**Background**

We build disk shelves for data centres. The next 2U shelf holds 2.5-inch SAS and SATA drives on edge and needs a hot-swap drive tray. It carries one drive, plugs it blind into the backplane and is changed without tools while the shelf runs. We design and assemble in-house; suppliers cover machining, casting, extrusion, moulding, presswork, wire forming, plating, printing and standard hardware.

**Goals**

- 200,000 trays a year.
- Seat and unseat a connector that resists with 60 N over its last 4 mm, with at most 25 N from the hand. A 25 N push against a blocked tray breaks nothing.
- Release with one hand and at most 10 N; the grip then presents itself and stays out.
- Show the backplane's fault and ready lamps at the front. The tray has no power.
- Pass 0.5 l/s, front to rear, for a 9 W drive, at no more than 60 Pa.
- Shield the front: air holes at most 5 mm across, tray earthed before the connector touches.
- Empty mass at most 130 g.

**Constraints**

- Drive to SFF-8201: 69.85 ±0.25 mm wide, up to 15 mm high, M3 side holes 14 and 90.6 mm from the connector end and 3 mm up, perhaps only 3 mm deep. With adapter boards, drives sit 13.4 or 51.2 mm further forward.
- Bay: guides 80.5 mm wide, 16.5 mm high; earthed faces 18.8 mm apart above and below. The left wall, 1.5 mm thick, has a cutout starting 5 mm behind its front edge. A slot in the right wall, 3.5 mm high and 13 mm deep, must admit the tray one way up only.
- Connector end 212 mm behind the bay's front edge; drive centreline 2.2 mm left of the bay's, base 7.1 mm below mid-height.
- Lamps 38.5 mm left of centre, 0.3 and 2.7 mm above mid-height.
- At the front, nothing beyond 44.4 mm from the centreline, even in motion, or 20 mm ahead of the bay when shut.
- Tray temperature may rise 25 °C after assembly.
- Plastics UL 94 V-0; parts under 4 g may be HB.

# The design

**Where the room and the force go**

1. **Height is the tightest limit.** The drive's base lies 7.1 mm below mid-height, so a 15 mm drive ends 7.9 mm above it. With a tray 16 mm high in the 16.5 mm guides, 0.9 mm is left below the drive and 0.1 mm above. Across, an 80 mm tray leaves about 2.9 mm on the drive's left and 7.3 mm on its right.

2. **The hand needs leverage.** A plain pull would take the connector's full 60 N, against 25 N allowed. A lever is needed, and it multiplies a careless push as well, so the blocked tray is the worst load case.

**A steel pan between plastic rails**

3. **Pan.** A moulded tray would have a 0.9 mm floor under a 70 mm wide drive, and would need a separate shield. Galvanised steel DX51D, 0.6 mm thick, fits, conducts and forms the shielding front wall in the same piece. Its roughly 16,000 mm² of remaining sheet weighs about 75 g (16,000 × 0.6 × 0.00785). At 0.8 mm it would weigh 25 g more, and the 118 g tray would pass 130 g.

4. **Rails.** Folded steel rails would slide metal on metal and give the lamps' light no path. Moulded rails do both jobs. Nylon swells with moisture and unfilled plastic creeps under screw heads, so they are PBT-GF30. Hooks lanced from the pan's walls hold them: four on the left, two on the right. The pan's screw holes are slots with ±0.4 mm of room for moulding scatter and warming.

**Getting a square drive to sit square**

5. **Left edge.** The pan's left bend has a 0.5 mm inside radius, which would lift a square-edged drive. The floor therefore steps down 0.3 mm into a gutter beside the wall.

6. **Right edge.** Six bosses on the right rail pass through the pan's wall and leave 70.2 mm for the drive. The rail floats 0.5 mm off the wall, so the drive screws draw it in to a narrow drive without bending the pan. Deep seats in the bosses let one M3 x 5 screw serve both sides. It enters the drive by 2.3 to 2.55 mm, under the 3 mm available.

**The lever that plugs the drive in**

7. **Pivot at the left.** The bay offers its hold in the left wall, so the pivot stands 7 mm inside that wall and the hand pushes 65 mm away. A pivot at mid-width would halve that arm. Closing turns a toe into the cutout and draws the tray in; opening lays a heel on the bay's front edge and pushes it out. The toe bears at most 9.6 mm from the pivot, so 60 N needs 60 × 9.6 / 65 = 9 N before friction.

8. **Blocked tray.** 25 N gives 25 × 65 / 7.05 = 230 N at the toe and 255 N at the axle with the tray centred; side play can add about 10 N. The handle is solid PC at heel and toe. The axle is a 3.5 mm steel pin in two bearings, each 1.6 mm deep: 255 / (2 × 1.6 × 3.5) = 23 MPa on the PC-ABS body. Moulded pivot pegs could not enter the closed body.

9. **Swinging out.** A torsion spring round the hub gives about 8 N·mm with the handle open at 50° and 14.5 N·mm shut. On edge, the handle's weight asks for about 4.5 N·mm.

10. **Latch.** A sliding bolt would need guides and a housing. An acetal hairpin is its own hinge: finger and thumb squeeze its tab toward a fixed fin, and its catch leaves a window in the body's right wall. The catch overlaps that wall by 1.3 mm. A small steel coil between the legs keeps it home as the plastic relaxes. Acetal is only HB, but the latch weighs under 2 g.

**Earth, light and air through one front**

11. **Earth.** A foam gasket would wear as it rubs along the bay at every swap. Instead, a 0.1 mm stainless spring plate has ten fingers above, ten below and two at each side. Between faces 18.8 mm apart, each upper and lower finger gives about 0.6 mm, ±0.25 mm as the tray shifts in its guides. The tips dip into windows in the pan, where they cannot snag.

12. **Light.** The lamps stand in line with the left rail. Two clear PC pipes, 1.3 × 1.6 mm, run in its channels, step inward past the spring's side fingers and end in the indicator cap.

13. **Air.** It enters 30 honeycomb cells, passes the hollow handle and body, then 72 shield holes of 1.8 mm (183 mm²), and flows over and under the drive. The pan's floor has 82 vents.

**Made 200,000 times a year**

- Pan and shield spring: progressive dies. Each keeps one thickness; the pan has bend reliefs.
- Rails, body, cap, handle and latch: injection moulding, with draft and cored thick places. Rails, body, cap and handle need slides.
- Light pipes: injection moulding, gated near mid-length, so the plastic flows about 110 mm instead of 218. The gates are 4 mm apart, so their stubs miss each other.
- Axle: cold headed, drilled, tapped and zinc plated.
- Both wire springs: coiled. Labels: die-cut film.
- Bought: two 2.2 x 8 tapping screws for the body, an M2.5 x 5 six-lobe pivot screw, four M3 x 5 countersunk drive screws.

**Order of assembly**

1. Stick the part labels inside the pan; press the light pipes' pegs into its left wall.
2. Push the shield spring over the pan's nose.
3. Lay each rail on its wall and slide it back 2.2 mm under the hooks.
4. Slide on the body, which clamps spring and rails' ears, and drive its two screws from the rear.
5. Snap on the indicator cap.
6. Fit coil and latch to the handle, and the torsion spring to its hub.
7. Slide the handle in half open, then left; a rib in the body winds the spring. Insert the axle from below and its screw from above.
8. Apply the warning label and pack the drive screws loose.

**Check against the brief**

- Volume: the processes above suit 200,000 a year; mould cavities, cycle times and assembly hours are still to be worked out.
- Seating and unseating: met on leverage, about 9 N before friction, of 25 N allowed. The lever moves the tray more than 5 mm; the connector needs 4 mm.
- 25 N on a blocked tray: to be tested. On a pull, the heel's root is estimated at up to 57 MPa against a yield of 60, and PC yields earlier when 25 °C warmer, so the root must be thickened before release. The edges of the bores and the open stop may bed in.
- Release: to be tested. Estimated 5 N, but over a long stroke of about 5 mm.
- Grip swings out and stays: met on estimate, 8 against 4.5 N·mm.
- Lamps: path met, with the pipes' ends 38.55 mm left and 0.3 and 2.7 mm up, against lamps 38.5 mm left at the same heights; brightness to be tested.
- Air: to be tested, estimated at 44 Pa. The honeycomb opens only about 130 mm², a tenth of the front, so there is little reserve for hotter drives.
- Shield: air holes met at 1.8 mm against 5 mm, and the fingers touch about 38 mm before home, the connector only in the last 4 mm. Leakage at the corners, where the light pipes pass, is to be tested.
- Mass: met, 118 g against 130 g.
- Drive and forward positions: met with the side holes for a nominal drive. Its seat puts the connector end 212 mm back and the base 7.1 mm below mid-height, as the bay asks. The seat's middle lies 2.2 mm left, also as asked, but the screws draw a nominal drive to the left wall, up to 0.2 mm further left, which the connector's float must take up. The widest, 70.1 mm, has no clearance left over the 0.1 mm part labels, so these must move off the pan's wall before its fit is tested. The base holes are plain and do not take a countersunk head flush.
- Bay: met, 80 × 16 mm over the rails in guides of 80.5 × 16.5 mm. A key 2.8 mm high on the right fits the 3.5 mm slot; upside down, it meets the left wall 12.4 mm short of home.
- Front: met. The heel sweeps to 43.9 mm, or 44.1 with side play, within 44.4; the fin stands about 16 mm out, within 20.
- Warming: met on estimate, 0.3 mm of shift in 0.4 mm of room. The left rail may bow 0.7 mm when free; hooks and drive screws flatten it.
- Flammability: met by the grades chosen; the label film must be bought to at least HB.

design.py (build123d, millimetres) builds the pieces and their assembly, and ends with product, the parts list, where each made piece names the folder of its shop programs. Its other words: bodies: what moves as one, the first standing still; joins: how the copies of a body hold; joints: a tree, each at 0 in the pose drawn; after: joints that move first; holds_by: the pair that keeps a setting, or hand, or load; stops: copies that meet at the end of a range; springs: their two ends; order: each copy with the way it comes from, and how far; show: about six seconds of the product at work; stands: false if it is held, hung or bolted down; mounted: what a wall, door or bench holds; beside: lies by the product; part_of: the larger machine; limbs: a latch, tab or flap that bends as part of its piece; yearly: how many are made in a year; spec: the ratings, loads, sizes and flows of such a product; turn: leaves its place by turning; tools: tool points with their payload. Part 1 of 2:

FILE: design.py
"""2.5-inch hot-swap drive tray. x runs across, y back from the body's front face, z from the mid-plane."""
from math import cos, radians, sin, tan

from build123d import *


WIDTH, HEIGHT, LENGTH = 80, 16, 212
SIDE, TOP = WIDTH / 2, HEIGHT / 2
BEZEL_X = 42.9  # cap and handle stand over the bay's edge
WALL, PLAY, EDGE_R = 1.3, 0.1, 0.4
DRAFT, CURVE_DRAFT = 0.6, 1

# Pan
SHEET, BEND_R, CORNER_R = 0.6, 0.5, 1
PAN_IN, PAN_Z = 37.3, 7.7
PAN_OUT, FLOOR = PAN_IN + SHEET, SHEET - PAN_Z
WALLS_FROM, LEFT_WALL, RIGHT_WALL, RELIEF_X = 49.5, 7.2, 2.6, {-1: 34.6, 1: 36}
GUTTER_X = -36.5, -35.9  # the floor steps down here, so that the left wall's bend clears the drive's edge
TAKE_UP = {-1: 0, 1: 0.5}  # the right rail floats so far off its wall, and the screws draw it in to the drive
DIP_TO, DIP_Z = 63.5, -1.2  # the left wall dips where the light pipes step inward
NOSE_Y, NOSE_X, NOSE_TO = 31.1, 36.5, 33.5  # front wall
STRIP_X, STRIP_TO = 37.7, 48.3  # cross strip
JOGGLE_Y, JOGGLE_RUN, JOGGLE = 35.3, 1.3, 0.2
VENT_L, VENT_W, VENT_Y, VENT_PITCH, VENT_COUNT = 9, 3.8, 192, 11.75, 12
VENT_ROWS, OUTER_ROW, OUTER_VENTS = (5, 11.5, 18), 24.5, (2, 3, 5, 8, 9)
SHIELD_D, SHIELD_ACROSS, SHIELD_UP, SHIELD_GROUP = 1.8, 2.5, 2.9, 14
KEYHOLES, KEYHOLE_W, KEYHOLE_L, SPARE_HOLE = [(-25.2, 205), (29.8, 205)], 1.8, 4.5, (-31.5, 207.7)
LANCE_W, LANCE_L, LANCE_H, HOOK_PLAY, RAIL_SLIDE = 2, 5, 1.6, 0.15, 2.2
LOW_LANCES, HIGH_LANCES = [(99.5, -3.5), (208.5, -3.5)], [(70.5, 5.3), (201, 5.3)]  # y of the root, z
LANCES = {-1: LOW_LANCES + HIGH_LANCES, 1: LOW_LANCES}

# Drive seat, SFF-8201: 69.85 +-0.25 wide, up to 15 high, M3 at 14 and 90.6 from the connector end, 3 up the sides and 61.72 across the base
DRIVE_ROOM, DRIVE_HOLES, HOLE_SPAN, HOLE_UP = 70.2, (14, 90.6), 61.72, 3
DRIVE_SHIFTS = (0, 13.4, 51.2)  # the forward places leave room for an adapter board
BASE_HOLE, SIDE_HOLE, HEAD_ROOM = 4, 3.2, 5.8
GROWTH = 0.4  # room along the pan for the long mouldings' scatter and warming
DRIVE_X, HOLE_Z = DRIVE_ROOM / 2 - PAN_IN, FLOOR + HOLE_UP
HOLE_XS = [DRIVE_X - HOLE_SPAN / 2, DRIVE_X + HOLE_SPAN / 2]
HOLE_YS = sorted(LENGTH - hole - shift for hole in DRIVE_HOLES for shift in DRIVE_SHIFTS)
BASE_HOLES = [(x, y) for x in HOLE_XS for y in HOLE_YS] + [(HOLE_XS[1], sum(HOLE_YS[-2:]) / 2), SPARE_HOLE, *KEYHOLES]
# The drive sits on the border of a sunk field; the lobes between its scallops are embossed apart from it
FIELD_DEPTH, FIELD_R, FIELD_WEB, SCALLOP_R = 0.3, 1.2, 1.6, 4
FIELD_X, FIELD_Y, LOBE_X, REAR_LOBE = 27.1, (57, 199.6), 31.7, (-21.4, 24.6, 207)
SCALLOPS = [FIELD_Y[0] - SCALLOP_R, *HOLE_YS]
FIELDS = [(DRIVE_X - FIELD_X, DRIVE_X + FIELD_X, *FIELD_Y), (*REAR_LOBE[:2], FIELD_Y[1] + FIELD_WEB, REAR_LOBE[2])]
FIELDS += [(*sorted(DRIVE_X + side * x for x in (FIELD_X + FIELD_WEB, LOBE_X)), a + SCALLOP_R, b - SCALLOP_R)
           for side, ys in ((-1, SCALLOPS), (1, SCALLOPS[:-1])) for a, b in zip(ys, ys[1:])]
VENTS = [(DRIVE_X + side * row, VENT_Y - k * VENT_PITCH) for k in range(VENT_COUNT) for side in (-1, 1)
         for row in VENT_ROWS + (OUTER_ROW,) * (k in OUTER_VENTS)]
SHIELD_HOLES = [((group - 1.5) * SHIELD_GROUP + (i - 2) * SHIELD_ACROSS, (j - 1.5 + i % 2 / 2) * SHIELD_UP)
                for group in range(4) for i in range(5) for j in range(4 - i % 2)]

# EMI spring
FOIL, FOIL_R = 0.1, 0.6
FINGERS, FINGER_PITCH, FINGER_W, TIP_W, END_TIP_W = 10, 7.7, 5.7, 5.2, 4
CREST_X, CREST_Y, CREST_Z = 41.5, 38.5, 10
TAPER_Y, KNEE_Y, TIP_X, TIP_Y, TIP_Z = (39, 40), 42.3, 39, 43.6, 7
WINDOW_Y, TIP_GAP = (39.3, 44.8), 0.25
SIDE_FINGER, SIDE_ROOT, SIDE_NECK, NECK_TO = (0.6, 5.2), 38.4, 3.8, 32.5
FINGER_XS = [(k - (FINGERS - 1) / 2) * FINGER_PITCH for k in range(FINGERS)]
END_TIP_X = FINGER_XS[-1] - (TIP_W - END_TIP_W) / 2
TIPS = [(-END_TIP_X, END_TIP_W), *[(x, TIP_W) for x in FINGER_XS[1:-1]], (END_TIP_X, END_TIP_W)]

# Middle lines of the bent sheet
MID_X, MID_Y, MID_Z, FOIL_Y = PAN_IN + SHEET / 2, NOSE_Y + SHEET / 2, PAN_Z - SHEET / 2, NOSE_Y - FOIL / 2
PAN_PATH = [(-MID_X, LEFT_WALL), (-MID_X, -MID_Z - FIELD_DEPTH), (GUTTER_X[0], -MID_Z - FIELD_DEPTH), (GUTTER_X[1], -MID_Z),
            (MID_X - TAKE_UP[1], -MID_Z), (MID_X - TAKE_UP[1], RIGHT_WALL)]
NOSE_PATH = [(WALLS_FROM, -MID_Z), (MID_Y, -MID_Z), (MID_Y, MID_Z), (JOGGLE_Y, MID_Z),
             (JOGGLE_Y + JOGGLE_RUN, MID_Z + JOGGLE), (STRIP_TO, MID_Z + JOGGLE)]
FINGER_PATH = [(FOIL_Y, TIP_Z), (FOIL_Y, PAN_Z + FOIL), (CREST_Y, CREST_Z), (KNEE_Y, TIP_Z), (TIP_Y, TIP_Z)]
SIDE_PATH = [(NOSE_X, FOIL_Y), (SIDE_ROOT, FOIL_Y), (CREST_X, CREST_Y), (TIP_X, KNEE_Y), (TIP_X, TIP_Y)]

# Light pipes
PIPE_W, PIPE_H, PIPE_TIP, PIPE_END = 1.3, 1.6, -6.6, LENGTH - 1
PIPE_PEG, PEG_HOLE, PEG_YS = 1.3, 1.2, (78, 188)  # pressed into a hole and a slot of the left wall, until the rail shuts the pipes in
LAMP_X, LAMP_Z, PIPE_X = -37.6, 5, -PAN_OUT - PIPE_W / 2
PIPE_RISE, PIPE_R, BYPASS_X = (34, 42), 12, -35.1  # they swerve round the tips of the pressed fingers
PIPE_WAY = [(LAMP_X, PIPE_TIP), (LAMP_X, NOSE_TO), (BYPASS_X, 41), (BYPASS_X, 46), (PIPE_X, 60), (PIPE_X, PIPE_END)]
FAULT_PIPE, READY_PIPE = (LAMP_Z, 2.7), (-LAMP_Z, 0.3)  # z at the window, z in the rail
CHANNEL_X, CHANNEL_Z = PIPE_X - (PIPE_W + PLAY) / 2, PIPE_H / 2 + PLAY
FAULT_GATE, READY_GATE, GATE_W = 103, 99, 3  # their gates are staggered, so that the stubs miss each other
GATE_GAP = READY_GATE - GATE_W / 2 - GROWTH, FAULT_GATE + GATE_W / 2 + GROWTH + RAIL_SLIDE

# Rails
LEAD_L, LEAD_W = 3, 0.8
RAIL_WINDOW_TO, RAIL_WINDOW_Z, DIVIDER_FROM, DIVIDER_Z = 47, 6, 41, 0.45
GROOVES, GROOVE_PITCH, GROOVE_W, GROOVE_DEPTH = 8, 1.8, 0.6, 0.15
EAR_X, EAR_CHAMFER = 27.3, 1.7
BOSS_D = 7.6
BOSS_SINK, RAIL_SINK, SEAT_SLOT = 4.8, 0.25, 3.6  # seats of the drive screws' heads
BOSS_GAP = BOSS_D / 2 + GROWTH

# Body
BODY_D, PIVOT = 29.5, (-33.2, 5.7)
SNAP_L, SNAP_W, SNAP_X, SNAP_Y = 7, 3.2, 23.4, 6
WELL_L, WELL_W, WELL_Y, WELL_FLOOR = 7, 5.2, 6.1, 5.9
TOE_WINDOW_TO, TOE_WINDOW_Z = 16.5, 3.8
KEEPER_Y, KEEPER_Z, PEEP_Z = (2.3, 6.6), 3, (4, 6.2)
MOUTH_L, MOUTH_ANGLE = 1.5, 15
KEY_X, KEY_Y, KEY_Z = 42.6, (7.4, 12.4), 1.4
RECESS, RECESS_GAP, UNDER_RECESS = 0.15, 0.3, (-36, 36, 10.5, 27.5)
BEARING_X, BEARING_Y, BEARING_Z = (-36.6, -29.8), (1.6, 10.6), 4.3
PORT_X, PORT_Z, AIR_WINDOW = (-38.35, -29.5), (3.7, 6.85), 12
SCREW_X, SCREW_D, SCREW_L, SCREW_HOLE, POST_D = 31, 2.2, 8, 2.6, 4.8
WEB_X, WEB_FROM = (28.2, 29.3), 22.3
SEAT_X, SEAT_Y, SEAT_Z = -27.9, 13, 2.3  # the rib for the handle spring
STOP_X, STOP_ROOT = (-36.6, -32.1), [(-36.4, 10), (-32.3, 10), (-32.4, 15), (-34.5, 22), (-34.6, 30), (-35.6, 30), (-36.3, 15)]
STOP_NOSE = [(-5, 3), (3, 3), (3, 10.6), (-1.1, 7.4), (-1.65, 7.4), (-5, 11.4)]  # the room before it, about the pivot
STOP_Z, STOP_SPREAD, STOP_CORE, STOP_CORE_L = 3.4, 55, (-35.4, -33.5, -2.5, 2.5), 12

# Labels
FILM, LABEL_R = 0.1, 1.2
WARNING_LABEL, WARNING_Y = (63, 10.8), 20.8
PART_LABEL, PART_YS, PART_Z = (33, 8.5), (89, 165.5), 2.3

# Indicator cap
CAP_R, CAP_FRONT, CAP_STEP_X, CAP_STEP_Y = 14.8, -7.4, -36.2, -6.9
PANEL_X, PANEL_Z, PANEL_DEPTH = (-34.4, -27.6), 6.8, 0.3
LAMP_WINDOW = 1.7, 2
FUNNEL, FUNNEL_L = (2.2, 3), 0.8
SLIT_X, SLIT_DEPTH, HEEL_NOTCH = (-41.6, -40.8), 4.6, 4.2
TONGUE_W, TONGUE_Z, TONGUE_BARB = 6.6, 5.7, 0.5
BARB, BARB_LAND, BARB_L = 0.6, 0.5, 2.6
CAP_CATCH_Y, CAP_ROOF = SNAP_Y - SNAP_W / 2 + PLAY / 2, TOP - WALL - PLAY
ARM_X, ARM_CATCH_Y = (-40, -38.8), TOE_WINDOW_TO - BARB_L - 2 * PLAY
ARM_NOTCH = -SIDE, ARM_X[1] + 2 * PLAY, ARM_CATCH_Y - PLAY / 2, TOE_WINDOW_TO, -CAP_ROOF - BARB, CAP_ROOF + BARB

# Latch
LEAF, LOOP, LOOP_R, LATCH_Z = 2, (29.3, 16.3), 5.45, 4.4
LEG_IN, LEG_OUT = LOOP[0] - LOOP_R, LOOP[0] + LOOP_R
TAB_X, TAB_Y, TAB_R, PINCH = (31.2, 33.2), -14.5, 1.2, 7.8
TAB = [(LEG_OUT - LEAF, -1), (TAB_X[0], -4), (TAB_X[0], TAB_Y), (34.1, TAB_Y), (34.1, -13), (TAB_X[1], -12), (TAB_X[1], -5), (LEG_OUT, -2.7)]
CATCH_GAP = 0.65  # room behind the keeper for the catch, which swings forward as it draws in
CATCH_Y, CATCH_Z, CATCH_RELIEF, CATCH_RAMP_TO = KEEPER_Y[0] + CATCH_GAP, 2.5, 20, 9.8
CATCH_CORE, CATCH_CORE_D, LATCH_BARB = (36, 5.1), 2, 0.8
COIL_Y, COIL_D, COIL_WIRE, COIL_TURNS, COIL_FREE = 6, 4, 0.45, 6, 9.5
COIL_L, PEG_D, PEG_L = 2 * (LOOP_R - LEAF), 2.6, 1

# Handle
OPEN, FACE_Y, SEAM, HANDLE_TIP = 50, -8.4, 0.5, -24
SCOOP_X, SCOOP_Y, SCOOP_W, BAR_W, BAR_Z = -4, -4.8, 31.2, 22, 2.25
CELLS, CELL_PITCH, CELL_Z = 8, 3.75, 5.9
CELL = CELL_PITCH - 1  # the webs are 1 thick
CELL_TOP, CELL_TO, NECK_CELLS = 6.6, -1.5, (-16.9, -13)  # the cells reach into the duct, and between these x into the neck's pockets
FIN_X, FIN = 15.1, [(-7, 2.4, 12), (-9.5, 2.3, 9), (-15, 2.1, 8.3), (-15.7, 2, 6)]  # y, thickness, height
DENT, DENT_DEPTH = [(10.6, 1.5), (13.6, 6.3), (16.9, 6.3)], 1.1
SLOT_X, SLOT_Z = (27.2, 34.3), 5.7
NECK_R, NECK_ANGLES, POCKET_ANGLES = (15.8, 22.5), (-30, 48), [(-30, 12), (16, 44)]
INNER_Z, SPOKE_Z, CAM_Z, NECK_WEB = 6.2, 1.65, 3.3, 2
HUB_D, HUB_Z, COIL_WELL, LEG_SLOT = 5.9, BEARING_Z - 1.5 * PLAY, 8.4, 1
CORE_Y, DUCT_X, DUCT_Z, DUCT_TO = -6, (-10.6, 22.5), 4.9, 10.5
INLET_X, INLET_Z = 12, 5.1  # the duct is higher behind the honeycomb
SOCKET_X, SOCKET_FROM, GROOVE_FROM, SOCKET_TO, GROOVE_LIP = 27.1, 3, 9, 15.5, 0.7
HOOD_R, RAMP_L, RAMP_H = 7, 3, 0.8
HOOD = [(-14, -1), (-14, DUCT_TO), (12, DUCT_TO), (21, SOCKET_TO), (SOCKET_X - 0.2, SOCKET_TO), (SOCKET_X, -1)]
# Heel, toe and spoke, about the pivot. The bay's side wall is 1.5 thick at most, and its cutout starts 5 behind its edge
HEEL = [(1, -7.8), (-3, -9.4), (-5.2, -9.4), (-7.6, -7.5), (-7.8, -7)]  # it lies over that wall at first touch, and swings within a 2U panel
GULLET, ROOT_R = [(-3.4, -5.7), (-5.9, -0.6)], 2.2
TOE = [(-9.2, -0.6), (-9.6, -0.1), (-9.5, 1.3), (-8.1, 3.5), (-5.7, 3.5), (-3.9, 4.9)]
SPOKE_RIB = [(-1, 6.3), (2.2, 6), (6.5, 4.4), (15.2, 7.4), (16.6, 3.6), (16.2, -3.4), (15.5, -3.4)]
CROOK = [(15.5, 3.2), (11.5, 3.2), (9, -4.8)]  # the cap's wall lies here when the handle is open
SPOKE = [(-3, -3), (2, -6), (8, -3.7), (10.6, 4), (16.3, 4.7), (14.6, 16), (11, 16.4), (-4.2, 4.4)]
BAR_CORE = [(-10.3, 0.95), (7.6, 0.95), (10.6, 4.4), (21.8, 4.4)]
END_CORE_Y, END_CORE = -5.9, [(-25, 2.4, 12), (-20.4, 2.3, 11.8), (-16, 2.2, 2), (-12, 2.1, 1.8)]  # x, width, height

# Axle, pivot screw and handle spring
HEAD_D, HEAD_H, LOBE_D, LOBE_DEPTH = 4.5, 1.85, 2.4, 0.9  # ISO 14580 M2.5; ISO 10664 size 8 with straight flanks
AXLE_D, AXLE_L, TIP_CHAMFER = 3.5, 12, 0.1
THREAD_D, THREAD_PITCH, THREAD_L, TAP_DEPTH, DRILL_DEPTH = 2.5, 0.45, 5, 6, 7.5
TAP_DRILL = THREAD_D - THREAD_PITCH
WIRE, TORSION_R, TORSION_TURNS, TORSION_PITCH = 0.5, 3.5, 3.5, 0.52
TORSION_LEGS, TORSION_WAY, TORSION_PRELOAD = (7, 14), 30, 60

LOOSE_SCREWS = [(-46, 92 + 11 * k) for k in range(4)]
CUT = Mode.SUBTRACT


def patch(u0, u1, v0, v1, r=0, mode=Mode.ADD):
    """A rectangle between limits, in the open sketch."""
    with Locations(((u0 + u1) / 2, (v0 + v1) / 2)):
        size = abs(u1 - u0), abs(v1 - v0)
        return RectangleRounded(*size, r, mode=mode) if r else Rectangle(*size, mode=mode)


def block(x0, x1, y0, y1, z0, z1, mode=Mode.ADD):
    """A box between limits, in the open part."""
    with Locations(((x0 + x1) / 2, (y0 + y1) / 2, (z0 + z1) / 2)):
        return Box(abs(x1 - x0), abs(y1 - y0), abs(z1 - z0), mode=mode)


def outline(points, mode=Mode.ADD):
    """A polygon through points, whichever way round they run."""
    area = sum(a[0] * b[1] - a[1] * b[0] for a, b in zip(points, points[1:] + points[:1]))
    return Polygon(*points[::1 if area > 0 else -1], align=None, mode=mode)


def both_ways(points):
    """Half an outline and its mirror image below."""
    return points + [(u, -v) for u, v in reversed(points)]


def at_x(x):
    return Plane.YZ.offset(x)


def at_y(y):
    """The x-z plane at y; it extrudes toward the front."""
    return Plane.XZ.offset(-y)


def at_z(z):
    return Plane.XY.offset(z)


def bent(path, thickness, radius):
    """A band of even thickness along a middle line, with that radius inside its bends."""
    with BuildSketch() as section:
        with BuildLine():
            FilletPolyline(*path, radius=radius + thickness / 2)
        trace(line_width=thickness)
    return section.sketch


def lance_tip(root, height=LANCE_H):
    return root - LANCE_L + height * (2 ** 0.5 - 1)


def blend(plan, corners, radius):
    """Rounds the corners of the open sketch that lie nearest these points."""
    fillet([plan.vertices().sort_by_distance(corner)[0] for corner in corners], radius)


def shield_holes():
    """Vents and screw holes, alike in the pan's front wall and the EMI spring."""
    with Locations(SHIELD_HOLES):
        Circle(SHIELD_D / 2)
    with GridLocations(2 * SCREW_X, 0, 2, 1):
        Circle(SCREW_HOLE / 2)


def make_pan():
    channel = bent(PAN_PATH, SHEET, BEND_R)
    nose = bent(NOSE_PATH, SHEET, BEND_R)
    with BuildPart() as pan:
        with BuildSketch(at_y(LENGTH)):
            add(channel)
        extrude(amount=LENGTH - WALLS_FROM)
        block(-SIDE, -NOSE_X, WALLS_FROM, DIP_TO, DIP_Z, TOP, CUT)
        fillet(pan.edges().filter_by(Axis.X).filter_by_position(Axis.Z, DIP_Z - PLAY, TOP), CORNER_R)
        with BuildSketch(Plane.YZ):
            add(nose)
        extrude(amount=STRIP_X, both=True)
        for side in (-1, 1):  # bend reliefs
            block(side * NOSE_X, side * SIDE, 0, NOSE_TO, -TOP, TOP, CUT)
            block(side * RELIEF_X[side], side * SIDE, STRIP_TO, WALLS_FROM, -TOP, 0, CUT)
        with BuildSketch(at_x(-SIDE)):  # for the drive screws and the pipes' pegs
            with Locations([(y, HOLE_Z) for y in HOLE_YS]):
                SlotCenterToCenter(2 * GROWTH, SIDE_HOLE)
            for _, z in (FAULT_PIPE, READY_PIPE):
                with Locations((PEG_YS[0], z)):
                    Circle(PEG_HOLE / 2)
                with Locations((PEG_YS[1], z)):
                    SlotCenterToCenter(2 * GROWTH, PEG_HOLE)
        extrude(amount=SIDE - PAN_IN, mode=CUT)
        with BuildSketch(at_x(RELIEF_X[1])):  # the bosses go in forward of their places
            for y in HOLE_YS:
                patch(y - BOSS_GAP - RAIL_SLIDE, y + BOSS_GAP, -HEIGHT, HOLE_Z + BOSS_GAP, BOSS_D / 2)
        extrude(amount=SIDE, mode=CUT)
        for side, lances in LANCES.items():  # hooks for the rails
            root, out, height = side * (MID_X - TAKE_UP[side]), side * (MID_X + LANCE_H), LANCE_H + TAKE_UP[side]
            for y, z in lances:
                block(root - SHEET / 2, root + SHEET / 2, y - LANCE_L, y, z - LANCE_W / 2, z + LANCE_W / 2, CUT)
                hook = bent([(root, y + SHEET), (root, y), (out, y - height), (out, lance_tip(y, height))], SHEET, PLAY)
                with BuildSketch(at_z(z)):
                    add(hook)
                extrude(amount=LANCE_W / 2, both=True)
        for z, mode in ((-PAN_Z, Mode.ADD), (FLOOR, CUT)):  # the sunk field
            with BuildSketch(at_z(z - FIELD_DEPTH)):
                for limits in FIELDS:
                    patch(*limits, FIELD_R)
            extrude(amount=FIELD_DEPTH, taper=-45, mode=mode)
        with BuildSketch():  # the floor's openings, and the fingers' windows above and below
            with Locations(VENTS):
                SlotOverall(VENT_L, VENT_W, rotation=90)
            with Locations(BASE_HOLES):
                Circle(BASE_HOLE / 2)
            for x, y in KEYHOLES:
                patch(x - KEYHOLE_W / 2, x + KEYHOLE_W / 2, y, y + KEYHOLE_L, SHEET)
            for x, width in TIPS:
                patch(x - width / 2 - TIP_GAP, x + width / 2 + TIP_GAP, *WINDOW_Y, SHEET / 2)
        extrude(amount=HEIGHT, both=True, mode=CUT)
        with BuildSketch(at_y(NOSE_TO)):
            shield_holes()
        extrude(amount=NOSE_TO, mode=CUT)
    return pan.part

def make_emi_spring():
    """Drawn free: the bay and the next tray press its fingers in."""
    finger, side_finger = bent(FINGER_PATH, FOIL, FOIL_R), bent(SIDE_PATH, FOIL, FOIL_R)
    with BuildPart() as row:
        with BuildSketch(Plane.YZ):
            add(finger)
        extrude(amount=SIDE, both=True)
        with BuildSketch():
            for x, (tip_x, width) in zip(FINGER_XS, TIPS):
                edge = [(x, FINGER_W, BODY_D), (x, FINGER_W, TAPER_Y[0]), (tip_x, width, TAPER_Y[1]), (tip_x, width, STRIP_TO)]
                outline([(u + w / 2, y) for u, w, y in edge] + [(u - w / 2, y) for u, w, y in reversed(edge)])
        extrude(amount=HEIGHT, mode=Mode.INTERSECT)
    with BuildPart() as spring:
        with BuildSketch(at_z(SIDE_FINGER[0])):
            add(side_finger)
        extrude(amount=SIDE_FINGER[1] - SIDE_FINGER[0], dir=(0, 0, 1))
        block(NOSE_X, BEZEL_X, BODY_D, NECK_TO, SIDE_NECK, TOP, CUT)  # room for the light pipes
        mirror(about=Plane.YZ)
        add(row.part)
        block(-NOSE_X, NOSE_X, NOSE_Y - FOIL, NOSE_Y, 0, TIP_Z)
        mirror(about=Plane.XY)
        with BuildSketch(at_y(NOSE_TO)):
            shield_holes()
        extrude(amount=NOSE_TO, mode=CUT)
    return spring.part


def plain_rail(side):
    """What both rails have. side: -1 left, 1 right."""
    inner, outer, ear_y = side * PAN_OUT, side * SIDE, NOSE_Y - FOIL
    with BuildPart() as rail:
        with BuildSketch():
            outline([(inner, BODY_D), (outer, BODY_D), (outer, LENGTH - LEAD_L), (outer - side * LEAD_W, LENGTH), (inner, LENGTH)])
        extrude(amount=TOP, both=True)
        fillet(rail.edges().filter_by(Axis.X).group_by(Axis.Y)[-1], CORNER_R)
        with BuildSketch(at_x(inner)):  # the ear lies between body and pan, on the body's post
            patch(BODY_D, ear_y, -TOP, TOP)
        extrude(amount=side * (EAR_X - PAN_OUT), taper=DRAFT)
        chamfer(rail.edges().filter_by(Axis.Y).group_by(Axis.X)[0 if side > 0 else -1], EAR_CHAMFER)
        with BuildSketch(at_y(ear_y)), Locations((side * SCREW_X, 0)):
            Circle(POST_D / 2 + PLAY)
        extrude(amount=ear_y, mode=CUT)
        with BuildSketch(at_x(outer)), GridLocations(0, GROOVE_PITCH, 1, GROOVES):
            patch(RAIL_WINDOW_TO + LEAD_L, LENGTH - LEAD_L, -GROOVE_W / 2, GROOVE_W / 2)
        extrude(amount=-side * GROOVE_DEPTH, mode=CUT)
        with BuildSketch(at_x(outer)):  # window for the side fingers
            patch(ear_y, RAIL_WINDOW_TO, -RAIL_WINDOW_Z, RAIL_WINDOW_Z)
            patch(DIVIDER_FROM, RAIL_WINDOW_TO, -DIVIDER_Z, DIVIDER_Z, mode=CUT)
        extrude(amount=inner - outer, mode=CUT)
        for y, z in LANCES[side]:  # a ledge slides under each of the pan's hooks
            across = z - LANCE_W / 2 - PLAY, z + LANCE_W / 2 + PLAY
            block(side * (PAN_IN + LANCE_H - HOOK_PLAY), outer, lance_tip(y) - 2 * GROWTH, y, *across, CUT)
            block(inner, outer, lance_tip(y) + RAIL_SLIDE - 2 * PLAY, y + RAIL_SLIDE + 4 * PLAY, *across, CUT)
    return rail.part


def screw_seats(side, sink):
    """The countersunk holes for the drive screws, their heads sunk so far."""
    mouth, seat = HEAD_ROOM / 2 + sink * tan(radians(DRAFT)), sink + (HEAD_ROOM - SIDE_HOLE) / 2
    bore = [(0, 0), (0, mouth), (sink, HEAD_ROOM / 2), (seat, SIDE_HOLE / 2), (TOP, SIDE_HOLE / 2), (TOP, 0)]
    with BuildPart() as seats:
        for y in HOLE_YS:
            with BuildSketch(at_z(HOLE_Z)):
                outline([(side * (SIDE - depth), y + r) for depth, r in bore])
            revolve(axis=Axis((0, y, HOLE_Z), (1, 0, 0)))
        if side > 0:  # the deep bores are open toward the pan's floor, where no wall is left
            with BuildSketch(at_x(SIDE)):
                for y in HOLE_YS:
                    patch(y - SEAT_SLOT / 2, y + SEAT_SLOT / 2, FLOOR - PLAY, HOLE_Z)
            extrude(amount=-sink - EDGE_R, taper=DRAFT)
    return seats.part


def make_left_rail():
    plain, seats = plain_rail(-1), screw_seats(-1, RAIL_SINK)
    with BuildPart() as rail:
        add(plain)
        for lamp_z, z in (FAULT_PIPE, READY_PIPE):  # channels for the light pipes, open to the lamps, and their slots in the ear
            block(-PAN_OUT, CHANNEL_X, WALLS_FROM, LENGTH, z - CHANNEL_Z, z + CHANNEL_Z, CUT)
            block(-PAN_OUT, -SIDE, LENGTH - LEAD_L, LENGTH, z - CHANNEL_Z, z + CHANNEL_Z, CUT)
            with BuildSketch(at_x(-EAR_X)):
                patch(BODY_D - WALL, NOSE_Y + SHEET, lamp_z - CHANNEL_Z - 2 * PLAY, lamp_z + CHANNEL_Z + 2 * PLAY)
            extrude(amount=EAR_X + PORT_X[0], taper=DRAFT, mode=CUT)
        block(-PAN_OUT, CHANNEL_X, *GATE_GAP, READY_PIPE[1], FAULT_PIPE[1], CUT)  # a gap in the divider takes the stubs of the pipes' gates
        add(seats, mode=CUT)
    return rail.part


def make_right_rail():
    plain, seats = plain_rail(1), screw_seats(1, BOSS_SINK)  # one length of screw serves both sides
    with BuildPart() as rail:
        add(plain)
        with BuildSketch(at_x(PAN_OUT)), Locations([(y, HOLE_Z) for y in HOLE_YS]):  # spacer bosses
            Circle(BOSS_D / 2)
        extrude(amount=DRIVE_ROOM - PAN_IN - PAN_OUT, taper=DRAFT)
        with BuildSketch(at_y(LENGTH)):  # their flats clear the floor
            outline([(PAN_OUT, FLOOR), (EAR_X, FLOOR + 2 * PLAY), (EAR_X, -TOP), (PAN_OUT, -TOP)])
        extrude(amount=LENGTH - WALLS_FROM, mode=CUT)
        add(seats, mode=CUT)
    return rail.part


def light_pipe(lamp_z, rail_z):
    rise = bent([(PIPE_TIP, lamp_z), (PIPE_RISE[0], lamp_z), (PIPE_RISE[1], rail_z), (PIPE_END, rail_z)], PIPE_H, PIPE_R)
    step = bent(PIPE_WAY, PIPE_W, PIPE_R)
    with BuildPart() as pipe:
        with BuildSketch(Plane.YZ):
            add(rise)
        extrude(amount=SIDE, both=True)
        with BuildSketch():
            add(step)
        extrude(amount=TOP, both=True, mode=Mode.INTERSECT)
        with BuildSketch(at_x(-PAN_OUT)), Locations([(y, rail_z) for y in PEG_YS]):
            Circle(PIPE_PEG / 2)
        extrude(amount=SHEET - PLAY / 2)
        chamfer(pipe.edges(Select.LAST).group_by(Axis.X)[-1], PLAY)
    return pipe.part


def make_fault_pipe():
    return light_pipe(*FAULT_PIPE)


def make_ready_pipe():
    return light_pipe(*READY_PIPE)


def body_room():
    """The hollow of the body and the notch for the toe and the cap's arms, open to the front."""
    back, flare = BODY_D - WALL, MOUTH_L * tan(radians(MOUTH_ANGLE))
    with BuildPart() as room:
        with BuildSketch(at_y(0)):
            Rectangle(WIDTH - 2 * WALL, HEIGHT - 2 * WALL)
        extrude(amount=-back, taper=DRAFT)
        with BuildSketch(at_y(0)):
            patch(-SIDE - WALL, 2 * WALL - SIDE, WALL - TOP, TOP - WALL)
        extrude(amount=-TOE_WINDOW_TO, taper=DRAFT)
        with BuildSketch(at_y(0)):  # the flared mouth leads the handle in
            patch(-SIDE - WALL, SIDE - WALL + flare, WALL - TOP - flare, TOP - WALL + flare)
        extrude(amount=-2 * MOUTH_L, taper=MOUTH_ANGLE)
        with BuildSketch(at_y(BEARING_Y[1])):  # bearings for the axle
            patch(*BEARING_X, BEARING_Z, TOP)
            mirror(about=Plane.XZ)
        extrude(amount=BEARING_Y[1] - BEARING_Y[0], taper=DRAFT, mode=CUT)
        with BuildSketch(at_y(back)):  # webs for the screw posts
            patch(*WEB_X, -TOP, TOP)
            mirror(about=Plane.YZ)
        extrude(amount=back - WEB_FROM, taper=DRAFT, mode=CUT)
        with BuildSketch(at_y(back)):  # this rib picks up the handle spring's free leg, and winds it as the handle slides in
            patch(-WEB_X[1], SEAT_X, SEAT_Z, TOP)
        extrude(amount=back - SEAT_Y, taper=DRAFT, mode=CUT)
        with BuildSketch(at_y(back)), GridLocations(2 * SCREW_X, 0, 2, 1):
            Circle(POST_D / 2)
        extrude(amount=SCREW_L - (NOSE_Y - back), taper=DRAFT, mode=CUT)
        with BuildSketch(at_y(back)):  # the toe's back meets the nose of this web when the handle is open
            patch(*STOP_X, -TOP, TOP)
        extrude(amount=back - BEARING_Y[1], taper=DRAFT, mode=CUT)
        for side in (-1, 1):  # the nose spreads into the bearings
            for z, height, taper in ((0, STOP_Z, 0), (STOP_Z, BEARING_Z - STOP_Z, STOP_SPREAD)):
                with BuildSketch(at_z(side * z)), Locations(PIVOT):
                    outline(STOP_NOSE)
                extrude(amount=side * height, taper=taper)
    return room.part


def body_ports():
    """Ports from the rear: they form the backs of the bearings and pass the light pipes."""
    with BuildPart() as ports:
        with BuildSketch(at_y(BODY_D)):
            patch(*PORT_X, *PORT_Z)
            mirror(about=Plane.XZ)
        extrude(amount=BODY_D - BEARING_Y[1], taper=DRAFT)
        with BuildSketch():  # they leave the stop's web joined to roof and floor
            outline(STOP_ROOT)
        extrude(amount=TOP, both=True, mode=CUT)
        with BuildSketch(at_y(BODY_D)):  # the web is cored
            patch(*STOP_CORE, EDGE_R)
        extrude(amount=STOP_CORE_L, taper=DRAFT)
    return ports.part


def make_body():
    hollows, narrow = (body_room(), body_ports()), SIDE - TOP * tan(radians(DRAFT))
    with BuildPart() as body:
        with BuildSketch(at_y(BODY_D)) as section:
            outline([(SIDE, 0), (narrow, TOP), (-narrow, TOP), (-SIDE, 0), (-narrow, -TOP), (narrow, -TOP)])
            fillet([v for v in section.vertices() if v.Y], EDGE_R)
        extrude(amount=BODY_D)
        add(hollows, mode=CUT)
        with BuildSketch(at_y(NOSE_Y - FOIL)), GridLocations(2 * SCREW_X, 0, 2, 1):  # the posts reach through the rails' ears
            Circle(POST_D / 2)
        extrude(amount=NOSE_Y - FOIL - BODY_D)
        with BuildSketch(at_y(NOSE_Y)), GridLocations(2 * SCREW_X, 0, 2, 1):
            Circle(0.8 * SCREW_D / 2)
        extrude(amount=NOSE_Y - WEB_FROM, mode=CUT)
        with BuildSketch(at_y(BODY_D)), GridLocations(SHIELD_GROUP, 0, 4, 1):
            RectangleRounded(AIR_WINDOW, AIR_WINDOW, CORNER_R)
        extrude(amount=WALL, mode=CUT)
        block(SIDE - WALL / 2, KEY_X, *KEY_Y, -KEY_Z, KEY_Z)  # keys the tray in its bay
        block(SIDE - 2 * WALL, SIDE, *KEEPER_Y, -KEEPER_Z, KEEPER_Z, CUT)  # window for the catch
        block(SIDE - 2 * WALL, SIDE, *KEEPER_Y, *PEEP_Z, CUT)
        block(*ARM_NOTCH, CUT)
        for side in (-1, 1):
            with BuildSketch(at_z(side * TOP)), Locations((-SNAP_X, SNAP_Y), (SNAP_X, SNAP_Y)):
                RectangleRounded(SNAP_L, SNAP_W, EDGE_R / 2)
            extrude(amount=-side * 2 * WALL, mode=CUT)
            with BuildSketch(at_z(side * TOP)), Locations((PIVOT[0], WELL_Y)):
                SlotOverall(WELL_L, WELL_W, rotation=90)
            extrude(amount=side * (WELL_FLOOR - TOP), mode=CUT)
        with Locations(PIVOT):
            Cylinder((AXLE_D + PLAY) / 2, HEIGHT, mode=CUT)
        with BuildSketch(at_z(TOP)), Locations((0, WARNING_Y)):
            RectangleRounded(*(size + 2 * RECESS_GAP for size in WARNING_LABEL), LABEL_R + RECESS_GAP)
        extrude(amount=-RECESS, mode=CUT)
        with BuildSketch(at_z(-TOP)):
            patch(*UNDER_RECESS, CORNER_R)
        extrude(amount=RECESS, mode=CUT)
    return body.part


def cap_room():
    """The hollow of the cap, the notches for heel and spoke, the slit behind its lip and the pipes' funnels, open to the rear."""
    inside = CAP_STEP_Y + WALL
    with BuildPart() as room:
        with BuildSketch(at_y(0)):
            outline(both_ways([(WALL - BEZEL_X, TOP - WALL), (CAP_STEP_X, TOP - WALL), (CAP_STEP_X, TONGUE_Z), (0, TONGUE_Z)]))
            for side in (-1, 1):  # roots of the arms
                patch(*ARM_X, side * TOE_WINDOW_Z, side * TOP, mode=CUT)
        extrude(amount=-inside, taper=DRAFT)
        with Locations(PIVOT):
            Cylinder(CAP_R - WALL, HEIGHT, mode=Mode.INTERSECT)
        with BuildSketch(at_y(0)):
            patch(-BEZEL_X - WALL, 0, -TOE_WINDOW_Z, TOE_WINDOW_Z)
        extrude(amount=HEEL_NOTCH, taper=DRAFT)
        with BuildSketch(at_y(0)):
            patch(*SLIT_X, -TOP - WALL, TOP + WALL)
        extrude(amount=SLIT_DEPTH, taper=DRAFT)
        for z in (-LAMP_Z, LAMP_Z):
            for y, size in ((inside, FUNNEL), (inside - FUNNEL_L, LAMP_WINDOW)):
                with BuildSketch(at_y(y)), Locations((LAMP_X, z)):
                    Rectangle(*size)
            loft()
    return room.part


def snap_hook(under, catch, barb):
    """The side of a hook that runs back under the body's roof."""
    tip, top = catch + BARB_L, CAP_ROOF - catch * tan(radians(DRAFT))
    return [(0, under), (tip, under + 2 * PLAY), (tip, top - PLAY), (catch + BARB_LAND, top + barb), (catch, top + barb), (catch, top),
            (BARB, CAP_ROOF), (0, CAP_ROOF + BARB / 2)]


def make_indicator_cap():
    room, beyond = cap_room(), -BEZEL_X - WALL
    hooks = [(-SNAP_X - TONGUE_W / 2, TONGUE_W, snap_hook(TONGUE_Z, CAP_CATCH_Y, TONGUE_BARB)),
             (ARM_X[0], ARM_X[1] - ARM_X[0], snap_hook(TOE_WINDOW_Z, ARM_CATCH_Y, BARB))]
    with BuildPart() as cap:
        with BuildSketch(at_y(0)):
            patch(-BEZEL_X, 0, -TOP, TOP, 2 * EDGE_R)
        extrude(amount=-CAP_FRONT, taper=DRAFT)
        with BuildSketch():  # round about the pivot on the handle's side, stepped back at the lamps
            with Locations(PIVOT):
                Circle(CAP_R)
            patch(beyond, PIVOT[0], CAP_FRONT - WALL, 0)
            outline([(beyond, CAP_STEP_Y), (CAP_STEP_X, CAP_STEP_Y), (CAP_STEP_X + 4, CAP_STEP_Y - 4), (beyond, CAP_STEP_Y - 4)], CUT)
        extrude(amount=TOP, both=True, mode=Mode.INTERSECT)
        add(room, mode=CUT)
        with BuildSketch(at_y(CAP_FRONT)):
            patch(*PANEL_X, -PANEL_Z, PANEL_Z, EDGE_R)
        extrude(amount=-PANEL_DEPTH, mode=CUT)
        with BuildSketch(at_y(CAP_FRONT)), Locations((LAMP_X, -LAMP_Z), (LAMP_X, LAMP_Z)):
            Rectangle(*LAMP_WINDOW)
        extrude(amount=-WALL, mode=CUT)
        for x, width, hook in hooks:  # tongues snap into the body's left windows, arms into its side
            with BuildSketch(at_x(x)):
                outline(hook)
                mirror(about=Plane.XZ)
            extrude(amount=width, dir=(1, 0, 0))
    return cap.part


def handle_front():
    """The scoops with their honeycomb, the dent at the fin and the slot for the tab, open to the front."""
    flare = (SCOOP_W - BAR_W) / 2 / (TOP - BAR_Z)

    def scoop(inset, top, mode=Mode.ADD):
        outline([(SCOOP_X + side * (BAR_W / 2 + flare * (z - BAR_Z) - inset), z)
                 for side, z in ((-1, BAR_Z + inset), (1, BAR_Z + inset), (1, top), (-1, top))], mode)

    with BuildPart() as front:
        for inset, depth, taper in ((0, SCOOP_Y - FACE_Y, DRAFT), (-EDGE_R, 2 * EDGE_R, 45)):  # the scoop and its broken edge
            with BuildSketch(at_y(FACE_Y)):
                scoop(inset, TOP + WALL)
            extrude(amount=-depth, taper=taper)
        with BuildSketch(at_y(SCOOP_Y)) as cells:
            for row in range(2):
                with Locations((SCOOP_X, CELL_Z - row * CELL_PITCH * sin(radians(60)))), GridLocations(CELL_PITCH, 0, CELLS - row, 1):
                    RegularPolygon(CELL / 2, 6, major_radius=False, rotation=30)
            scoop(PLAY, CELL_TOP, Mode.INTERSECT)
        extrude(amount=SCOOP_Y - CELL_TO, taper=DRAFT)
        with BuildSketch(at_y(SCOOP_Y)):
            add(cells.sketch_local)
            patch(*NECK_CELLS, 0, TOP, mode=Mode.INTERSECT)
        extrude(amount=SCOOP_Y - PLAY, taper=DRAFT)
        mirror(about=Plane.XY)
        with BuildSketch(at_y(FACE_Y)):
            outline(both_ways(DENT))
        extrude(amount=-DENT_DEPTH)
        block(*SLOT_X, FACE_Y, CORE_Y, -SLOT_Z, SLOT_Z)
    return front.part


def handle_rear():
    """The hollows of the handle that open to the rear."""
    grille_y = SCOOP_Y + WALL
    with BuildPart() as rear:
        for x, z in ((DUCT_X[1], DUCT_Z), (INLET_X, INLET_Z)):  # air duct
            with BuildSketch(at_y(SOCKET_TO)):
                patch(DUCT_X[0], x, -z, z, WALL)
            extrude(amount=SOCKET_TO - grille_y, taper=DRAFT)
        for x0, x1, y0, y1, z in [(LEG_IN - PLAY, SOCKET_X + EDGE_R, CORE_Y, SOCKET_TO, LATCH_Z - GROOVE_LIP),  # socket for the latch
                                  (LEG_IN - PLAY, LEG_IN + LEAF + PLAY, GROOVE_FROM, SOCKET_TO, LATCH_Z + 2 * PLAY),  # its grooves
                                  (SOCKET_X, LEG_OUT + PLAY / 2, CORE_Y, -SEAM, TOP - WALL),  # the tab rests on this room's right wall
                                  (LEG_OUT + WALL, BEZEL_X - WALL, CORE_Y, -SEAM, TOP - WALL)]:
            with BuildSketch(at_y(y1)):
                patch(x0, x1, -z, z)
            extrude(amount=y1 - y0, taper=DRAFT)
        with BuildSketch(at_y(grille_y)):
            outline(both_ways(BAR_CORE))
        extrude(amount=grille_y - CORE_Y)
    return rear.part


def handle_side():
    """The hollow of the flange's thick end, open toward the cap. Its core passes 1 in front of the heel."""
    with BuildPart() as hollow:
        for x, width, height in END_CORE:
            with BuildSketch(at_x(x)), Locations((END_CORE_Y, 0)):
                Rectangle(width, height)
        loft(ruled=True)
    return hollow.part


def sector(radii, angles):
    """A part of a ring about the pivot."""
    with BuildSketch() as ring:
        with Locations(PIVOT):
            Circle(radii[1])
            Circle(radii[0], mode=CUT)
        outline([PIVOT, *[(PIVOT[0] + SIDE * cos(radians(a)), PIVOT[1] + SIDE * sin(radians(a))) for a in angles]], Mode.INTERSECT)
    return ring.sketch

def handle_cam():
    """The bay's edge lies in the gullet between heel and toe."""
    with BuildPart() as cam:
        with BuildSketch() as plan:
            outline(HEEL + GULLET + TOE + SPOKE_RIB + CROOK)
            blend(plan, [*GULLET, TOE[-2], *CROOK[:2]], ROOT_R)
        extrude(amount=CAM_Z)
        draft(cam.faces() - cam.faces().filter_by(Plane.XY), Plane.XY, CURVE_DRAFT)
        mirror(about=Plane.XY)
    return cam.part


def make_handle():
    hollows, cam, neck = (handle_front(), handle_rear(), handle_side()), handle_cam(), sector((CAP_R, NECK_R[1]), NECK_ANGLES)
    pockets = [sector((NECK_R[0] + WALL, NECK_R[1] - WALL), angles) for angles in POCKET_ANGLES]
    with BuildPart() as handle:
        with BuildSketch():  # flange
            patch(HANDLE_TIP, BEZEL_X, FACE_Y - WALL, WALL)
        extrude(amount=TOP, both=True, taper=CURVE_DRAFT)
        block(-SIDE, BEZEL_X, FACE_Y, -SEAM, -TOP, TOP, Mode.INTERSECT)
        fillet(handle.edges().filter_by(Axis.X).group_by(Axis.Y)[0].filter_by(lambda edge: edge.length > SIDE), EDGE_R)
        with BuildSketch() as plan:  # the neck swings round the cap; the hood covers duct and socket
            add(neck)
            outline(HOOD)
            blend(plan, [(DUCT_X[0], DUCT_TO), HOOD[2]], HOOD_R)
        extrude(amount=INNER_Z, both=True, taper=CURVE_DRAFT)
        with BuildSketch(Plane.YZ):  # ramps lead the hood into the body
            outline([(SOCKET_TO - RAMP_L, INNER_Z), (SOCKET_TO, INNER_Z - RAMP_H), (SOCKET_TO, INNER_Z)])
            mirror(about=Plane.XZ)
        extrude(amount=SIDE, dir=(1, 0, 0), mode=CUT)
        with BuildSketch(), Locations(PIVOT):
            Circle(NECK_R[0])
        extrude(amount=TOP, both=True, taper=-CURVE_DRAFT, mode=CUT)
        with Locations(PIVOT):
            add(cam)
        with BuildSketch(), Locations(Location(PIVOT, TORSION_WAY)):  # well for the spring, and the slot that holds its lower leg
            Circle(COIL_WELL / 2)
            patch(0, TORSION_LEGS[0] + LEG_SLOT / 2, -TORSION_R - WIRE / 2, LEG_SLOT - TORSION_R - WIRE / 2)
        extrude(amount=TOP, both=True, taper=-CURVE_DRAFT, mode=CUT)
        with BuildSketch(), Locations(PIVOT):
            outline(SPOKE)
            Circle(COIL_WELL / 2 + PLAY)
        extrude(amount=SPOKE_Z, both=True)
        with BuildSketch(), Locations(PIVOT):
            Circle(HUB_D / 2)
        extrude(amount=HUB_Z, both=True, taper=CURVE_DRAFT)
        with BuildSketch(), Locations(PIVOT):
            Circle((AXLE_D + PLAY) / 2)
        extrude(amount=TOP, both=True, taper=-DRAFT, mode=CUT)
        for side in (-1, 1):
            with BuildSketch(at_z(side * INNER_Z)):
                add(pockets)
                patch(-SIDE, 0, 0, BODY_D, mode=Mode.INTERSECT)
            extrude(amount=side * (NECK_WEB / 2 - INNER_Z), taper=CURVE_DRAFT, mode=CUT)
            with BuildSketch(at_z(side * INNER_Z)):  # the latch's barb catches in this window
                patch(DUCT_X[1] - BARB, LEG_IN + BARB / 2, 0, SOCKET_FROM)
            extrude(amount=-side * INNER_Z, taper=DRAFT, mode=CUT)
        add(hollows, mode=CUT)
        for y, thickness, height in FIN:
            with BuildSketch(at_y(y)), Locations((FIN_X, 0)):
                RectangleRounded(thickness, height, EDGE_R)
        loft(ruled=True)
    return handle.part


def make_latch():
    tip_y, barb_y = CATCH_Y + WALL * tan(radians(CATCH_RELIEF)), SOCKET_FROM - 2 * PLAY
    with BuildPart() as latch:
        with BuildSketch():
            with Locations(LOOP):
                Circle(LOOP_R)
                Circle(LOOP_R - LEAF, mode=CUT)
            patch(LEG_IN, LEG_OUT, 0, LOOP[1], mode=CUT)
            patch(LEG_IN, LEG_IN + LEAF, GROOVE_FROM, LOOP[1])
            outline([(LEG_OUT, LOOP[1]), (LEG_OUT - LEAF, LOOP[1]), *TAB])
        extrude(amount=LATCH_Z, both=True, taper=DRAFT)
        tip = latch.faces().sort_by(Axis.Y)[:2]
        fillet([face.edges().sort_by(lambda edge: abs(edge.center().Z))[-1] for face in tip], TAB_R)
        with BuildSketch():  # catch: it swings forward as it draws in, so its face is relieved; a pull still turns it outward
            outline([(LEG_OUT - LEAF / 2, CATCH_Y), (SIDE - WALL, CATCH_Y), (SIDE, tip_y), (SIDE, tip_y + BARB_LAND), (LEG_OUT - LEAF / 2, CATCH_RAMP_TO)])
            with Locations(CATCH_CORE):
                Circle(CATCH_CORE_D / 2, mode=CUT)
        extrude(amount=CATCH_Z, both=True)
        with BuildSketch():  # a barbed tongue holds the latch in the handle
            outline([(LEG_IN + LEAF, GROOVE_FROM + LEAF), (LEG_IN, GROOVE_FROM + LEAF), (LEG_IN, barb_y), (LEG_IN - LATCH_BARB, barb_y),
                     (LEG_IN - LATCH_BARB, barb_y - BARB_LAND), (LEG_IN + BARB / 2, barb_y - BARB_L), (LEG_IN + LEAF, barb_y - BARB_L)])
        extrude(amount=CATCH_Z, both=True)
        for side in (-1, 1):  # pegs for the coil
            with BuildSketch(at_x(LOOP[0] + side * (COIL_L / 2 + PLAY))), Locations((COIL_Y, 0)):
                Circle(PEG_D / 2)
            extrude(amount=-side * PEG_L, taper=10)
    return latch.part


def make_latch_spring():
    with BuildPart() as spring:
        with BuildSketch():
            Circle(COIL_D / 2)
            Circle(COIL_D / 2 - COIL_WIRE, mode=CUT)
        extrude(amount=COIL_L)
    return spring.part


def make_handle_spring():
    """Both legs point along +x; the lower one lies in the handle's slot, the upper one bears on the body's rib."""
    with BuildPart() as spring:
        with BuildLine():
            coil = Helix(TORSION_PITCH, TORSION_TURNS * TORSION_PITCH, TORSION_R, lefthand=True).rotate(Axis.Z, -90)
        with BuildSketch(Plane(coil @ 0, z_dir=coil % 0)):
            Circle(WIRE / 2)
        sweep(path=coil, is_frenet=True)
        for end, length in enumerate(TORSION_LEGS):
            with BuildSketch(Plane(coil @ end, z_dir=(coil % end) * (2 * end - 1))):
                Circle(WIRE / 2)
            extrude(amount=length, dir=(1, 0, 0))
    return spring.part


def six_lobes():
    """The corners of the recess in the pivot's heads."""
    lobe = [(LOBE_D / 2, -8), (LOBE_D / 2, 8), (0.72 * LOBE_D / 2, 20), (0.72 * LOBE_D / 2, 40)]
    return [(r * cos(radians(a + turn)), r * sin(radians(a + turn))) for turn in range(0, 360, 60) for r, a in lobe]


def pin_profile(shank, length):
    """Half the section of the axle or its screw, from the seat of the head."""
    r = HEAD_D / 2
    return [(0, -length), (shank / 2 - TIP_CHAMFER, -length), (shank / 2, 3 * TIP_CHAMFER - length), (shank / 2, 0),
            (r, 0), (r, HEAD_H - 0.7), (r - 0.2, HEAD_H - 0.3), (r - 0.6, HEAD_H), (0, HEAD_H)]


def lobed_pin(shank, length):
    with BuildPart() as pin:
        with BuildSketch(Plane.XZ):
            outline(pin_profile(shank, length))
        revolve()
        with BuildSketch(at_z(HEAD_H)):
            outline(six_lobes())
        extrude(amount=-LOBE_DEPTH, mode=CUT)
    return pin.part


def make_pivot_screw():
    return lobed_pin(THREAD_D, THREAD_L)


def make_axle():
    """A headed pin, tapped at its tip. A bit in its recess holds it while the screw is driven."""
    pin, point = lobed_pin(AXLE_D, AXLE_L), TAP_DRILL / 2 / tan(radians(59))
    with BuildPart() as axle:
        add(pin)
        with BuildSketch(Plane.XZ), Locations((0, -AXLE_L)):
            outline([(0, 0), (THREAD_D / 2, 0), (THREAD_D / 2, TAP_DEPTH), (TAP_DRILL / 2, TAP_DEPTH), (TAP_DRILL / 2, DRILL_DEPTH), (0, DRILL_DEPTH + point)])
        revolve(mode=CUT)
    return axle.part


def cross_screw(profile):
    """A standard screw from its half section, which starts at the middle of the head's top."""
    with BuildPart() as screw:
        with BuildSketch(Plane.XZ):
            outline(profile)
        revolve()
        with BuildSketch(at_z(profile[0][1])), PolarLocations(0, 2, angular_range=180):
            Rectangle(2.6, 0.6)
        extrude(amount=1.1, both=True, mode=CUT)
    return screw.part


def make_body_screw():
    return cross_screw([(0, 1.8), (1.4, 1.8), (2.1, 1.1), (2.1, 0), (SCREW_D / 2, 0), (SCREW_D / 2, 1.8 - SCREW_L), (0.2, -SCREW_L), (0, -SCREW_L)])


def make_drive_screw():
    """ISO 7046, on its head."""
    return cross_screw([(0, 0), (2.75, 0), (2.75, 0.3), (1.5, 1.55), (1.5, 4.7), (1.2, 5), (0, 5)])


def make_label(size):
    with BuildPart() as label:
        with BuildSketch():
            RectangleRounded(*size, LABEL_R)
        extrude(amount=FILM)
    return label.part


UP = Pos(0, 0, CREST_Z)
TORSION = UP * Pos(*PIVOT, SPOKE_Z + WIRE / 2 + PLAY / 2) * Rot(0, 0, TORSION_WAY)

if __name__ == "__main__":
    body_screw, drive_screw, part_label = make_body_screw(), make_drive_screw(), make_label(PART_LABEL)
    assembly = Compound(children=[
        UP * make_pan(),  # Pan-1
        UP * make_emi_spring(),  # EMI spring-1
        UP * make_left_rail(),  # Left rail-1
        UP * make_right_rail(),  # Right rail-1
        UP * make_fault_pipe(),  # Fault pipe-1
        UP * make_ready_pipe(),  # Ready pipe-1
        UP * make_body(),  # Body-1
        UP * make_indicator_cap(),  # Indicator cap-1
        UP * make_handle(),  # Handle-1
        UP * make_latch(),  # Latch-1
        UP * Pos(LEG_IN + LEAF, COIL_Y, 0) * Rot(0, 90, 0) * make_latch_spring(),  # Latch spring-1
        TORSION * make_handle_spring(),  # Handle spring-1
        UP * Pos(*PIVOT, -AXLE_L / 2) * Rot(180, 0, 0) * make_axle(),  # Axle-1
        UP * Pos(*PIVOT, AXLE_L / 2) * make_pivot_screw(),  # Pivot screw-1
        *[UP * Pos(x, NOSE_Y + SHEET, 0) * Rot(-90, 0, 0) * body_screw for x in (-SCREW_X, SCREW_X)],  # Body screw
        UP * Pos(0, WARNING_Y, TOP - RECESS) * make_label(WARNING_LABEL),  # Warning label-1
        *[UP * at_x(-PAN_IN).location * Pos(y, PART_Z) * part_label for y in PART_YS],  # Part label
        *[Pos(x, y) * drive_screw for x, y in LOOSE_SCREWS],  # Drive screw
    ])


def made(folder, material, finish, **more):
    return {"folder": folder, "material": material, "finish": finish, **more}


BLACK = "#26262a plastic"
HINGE = {"at": [*PIVOT, CREST_Z], "axis": [0, 0, -1]}
DRIVE_SCREWS = [f"Drive screw-{k}" for k, _ in enumerate(LOOSE_SCREWS, 1)]
product = {
    "name": "2.5-inch hot-swap drive tray",
    "yearly": 200000,
    "pieces": {
        "Pan": made("pan", "galvanised steel DX51D", "zinc steel"),
        "EMI spring": made("emi_spring", "stainless spring steel 301", "stainless steel", flexible=True),  # its fingers press on the bay
        "Left rail": made("left_rail", "PBT-GF30 V0", BLACK),
        "Right rail": made("right_rail", "PBT-GF30 V0", BLACK),
        "Fault pipe": made("fault_pipe", "PC V0", "clear"),
        "Ready pipe": made("ready_pipe", "PC V0", "clear"),
        "Body": made("body", "PC-ABS V0", BLACK),
        "Indicator cap": made("indicator_cap", "PC-ABS V0", BLACK),
        "Handle": made("handle", "PC V0", BLACK),
        "Latch": made("latch", "acetal (POM)", "#7a1840 plastic"),
        "Latch spring": made("latch_spring", "spring steel", "steel"),
        "Handle spring": made("handle_spring", "stainless spring steel 301", "stainless steel"),
        "Axle": made("axle", "cold-heading steel C10C", "zinc steel",
                     threads=[{"male": False, "d": THREAD_D, "pitch": THREAD_PITCH, "from": [0, 0, -AXLE_L], "to": [0, 0, TAP_DEPTH - AXLE_L]}]),
        "Warning label": made("warning_label", "PET", "#d0c000 plastic"),
        "Part label": made("part_label", "PET", "#d8dcd8 plastic"),
        "Pivot screw": {"bought": f"six-lobe cheese head screw ISO 14580 M{THREAD_D} x {THREAD_L}", "material": "steel", "finish": "zinc steel", "grams": 0.4,
                        "threads": [{"male": True, "d": THREAD_D, "pitch": THREAD_PITCH, "from": [0, 0, 0], "to": [0, 0, -THREAD_L]}]},
        "Body screw": {"bought": f"TAPPING {SCREW_D}x{SCREW_L}", "finish": "blackened steel"},
        "Drive screw": {"bought": "countersunk screw ISO 7046 M3 x 5", "material": "steel", "finish": "zinc steel", "grams": 0.4},
    },
    "bodies": {"tray": ["Pan-1"], "handle": ["Handle-1", "Latch-1", "Latch spring-1"]},
    "joins": [["Indicator cap-1", "Body-1", "snap"], ["Latch-1", "Handle-1", "snap"],
              ["Fault pipe-1", "Pan-1", "press"], ["Ready pipe-1", "Pan-1", "press"],
              ["Pivot screw-1", "Axle-1", "glue"],  # a locking patch on the thread
              ["Warning label-1", "Body-1", "glue"], ["Part label-1", "Pan-1", "glue"], ["Part label-2", "Pan-1", "glue"]],
    # Pushed home, the handle goes 0.4 degrees past 0 until its flange meets the body; let go, it rests on the catch at 0.5
    "joints": [{"name": "swing", "type": "hinge", "on": "tray", "moves": "handle", **HINGE, "range": [0, OPEN],
                "after": {"tab": PINCH}, "holds_by": ["Latch-1", "Body-1"]}],
    "limbs": [{"name": "tab", "of": "Latch-1", "box": [[TAB_X[0] - PLAY, TAB_Y - WALL, -TOP], [BEZEL_X, WEB_FROM, TOP]],
               "at": [TAB_X[0], LOOP[1] + LOOP_R - 1, 0], "axis": [0, 0, -1], "range": [0, PINCH]}],
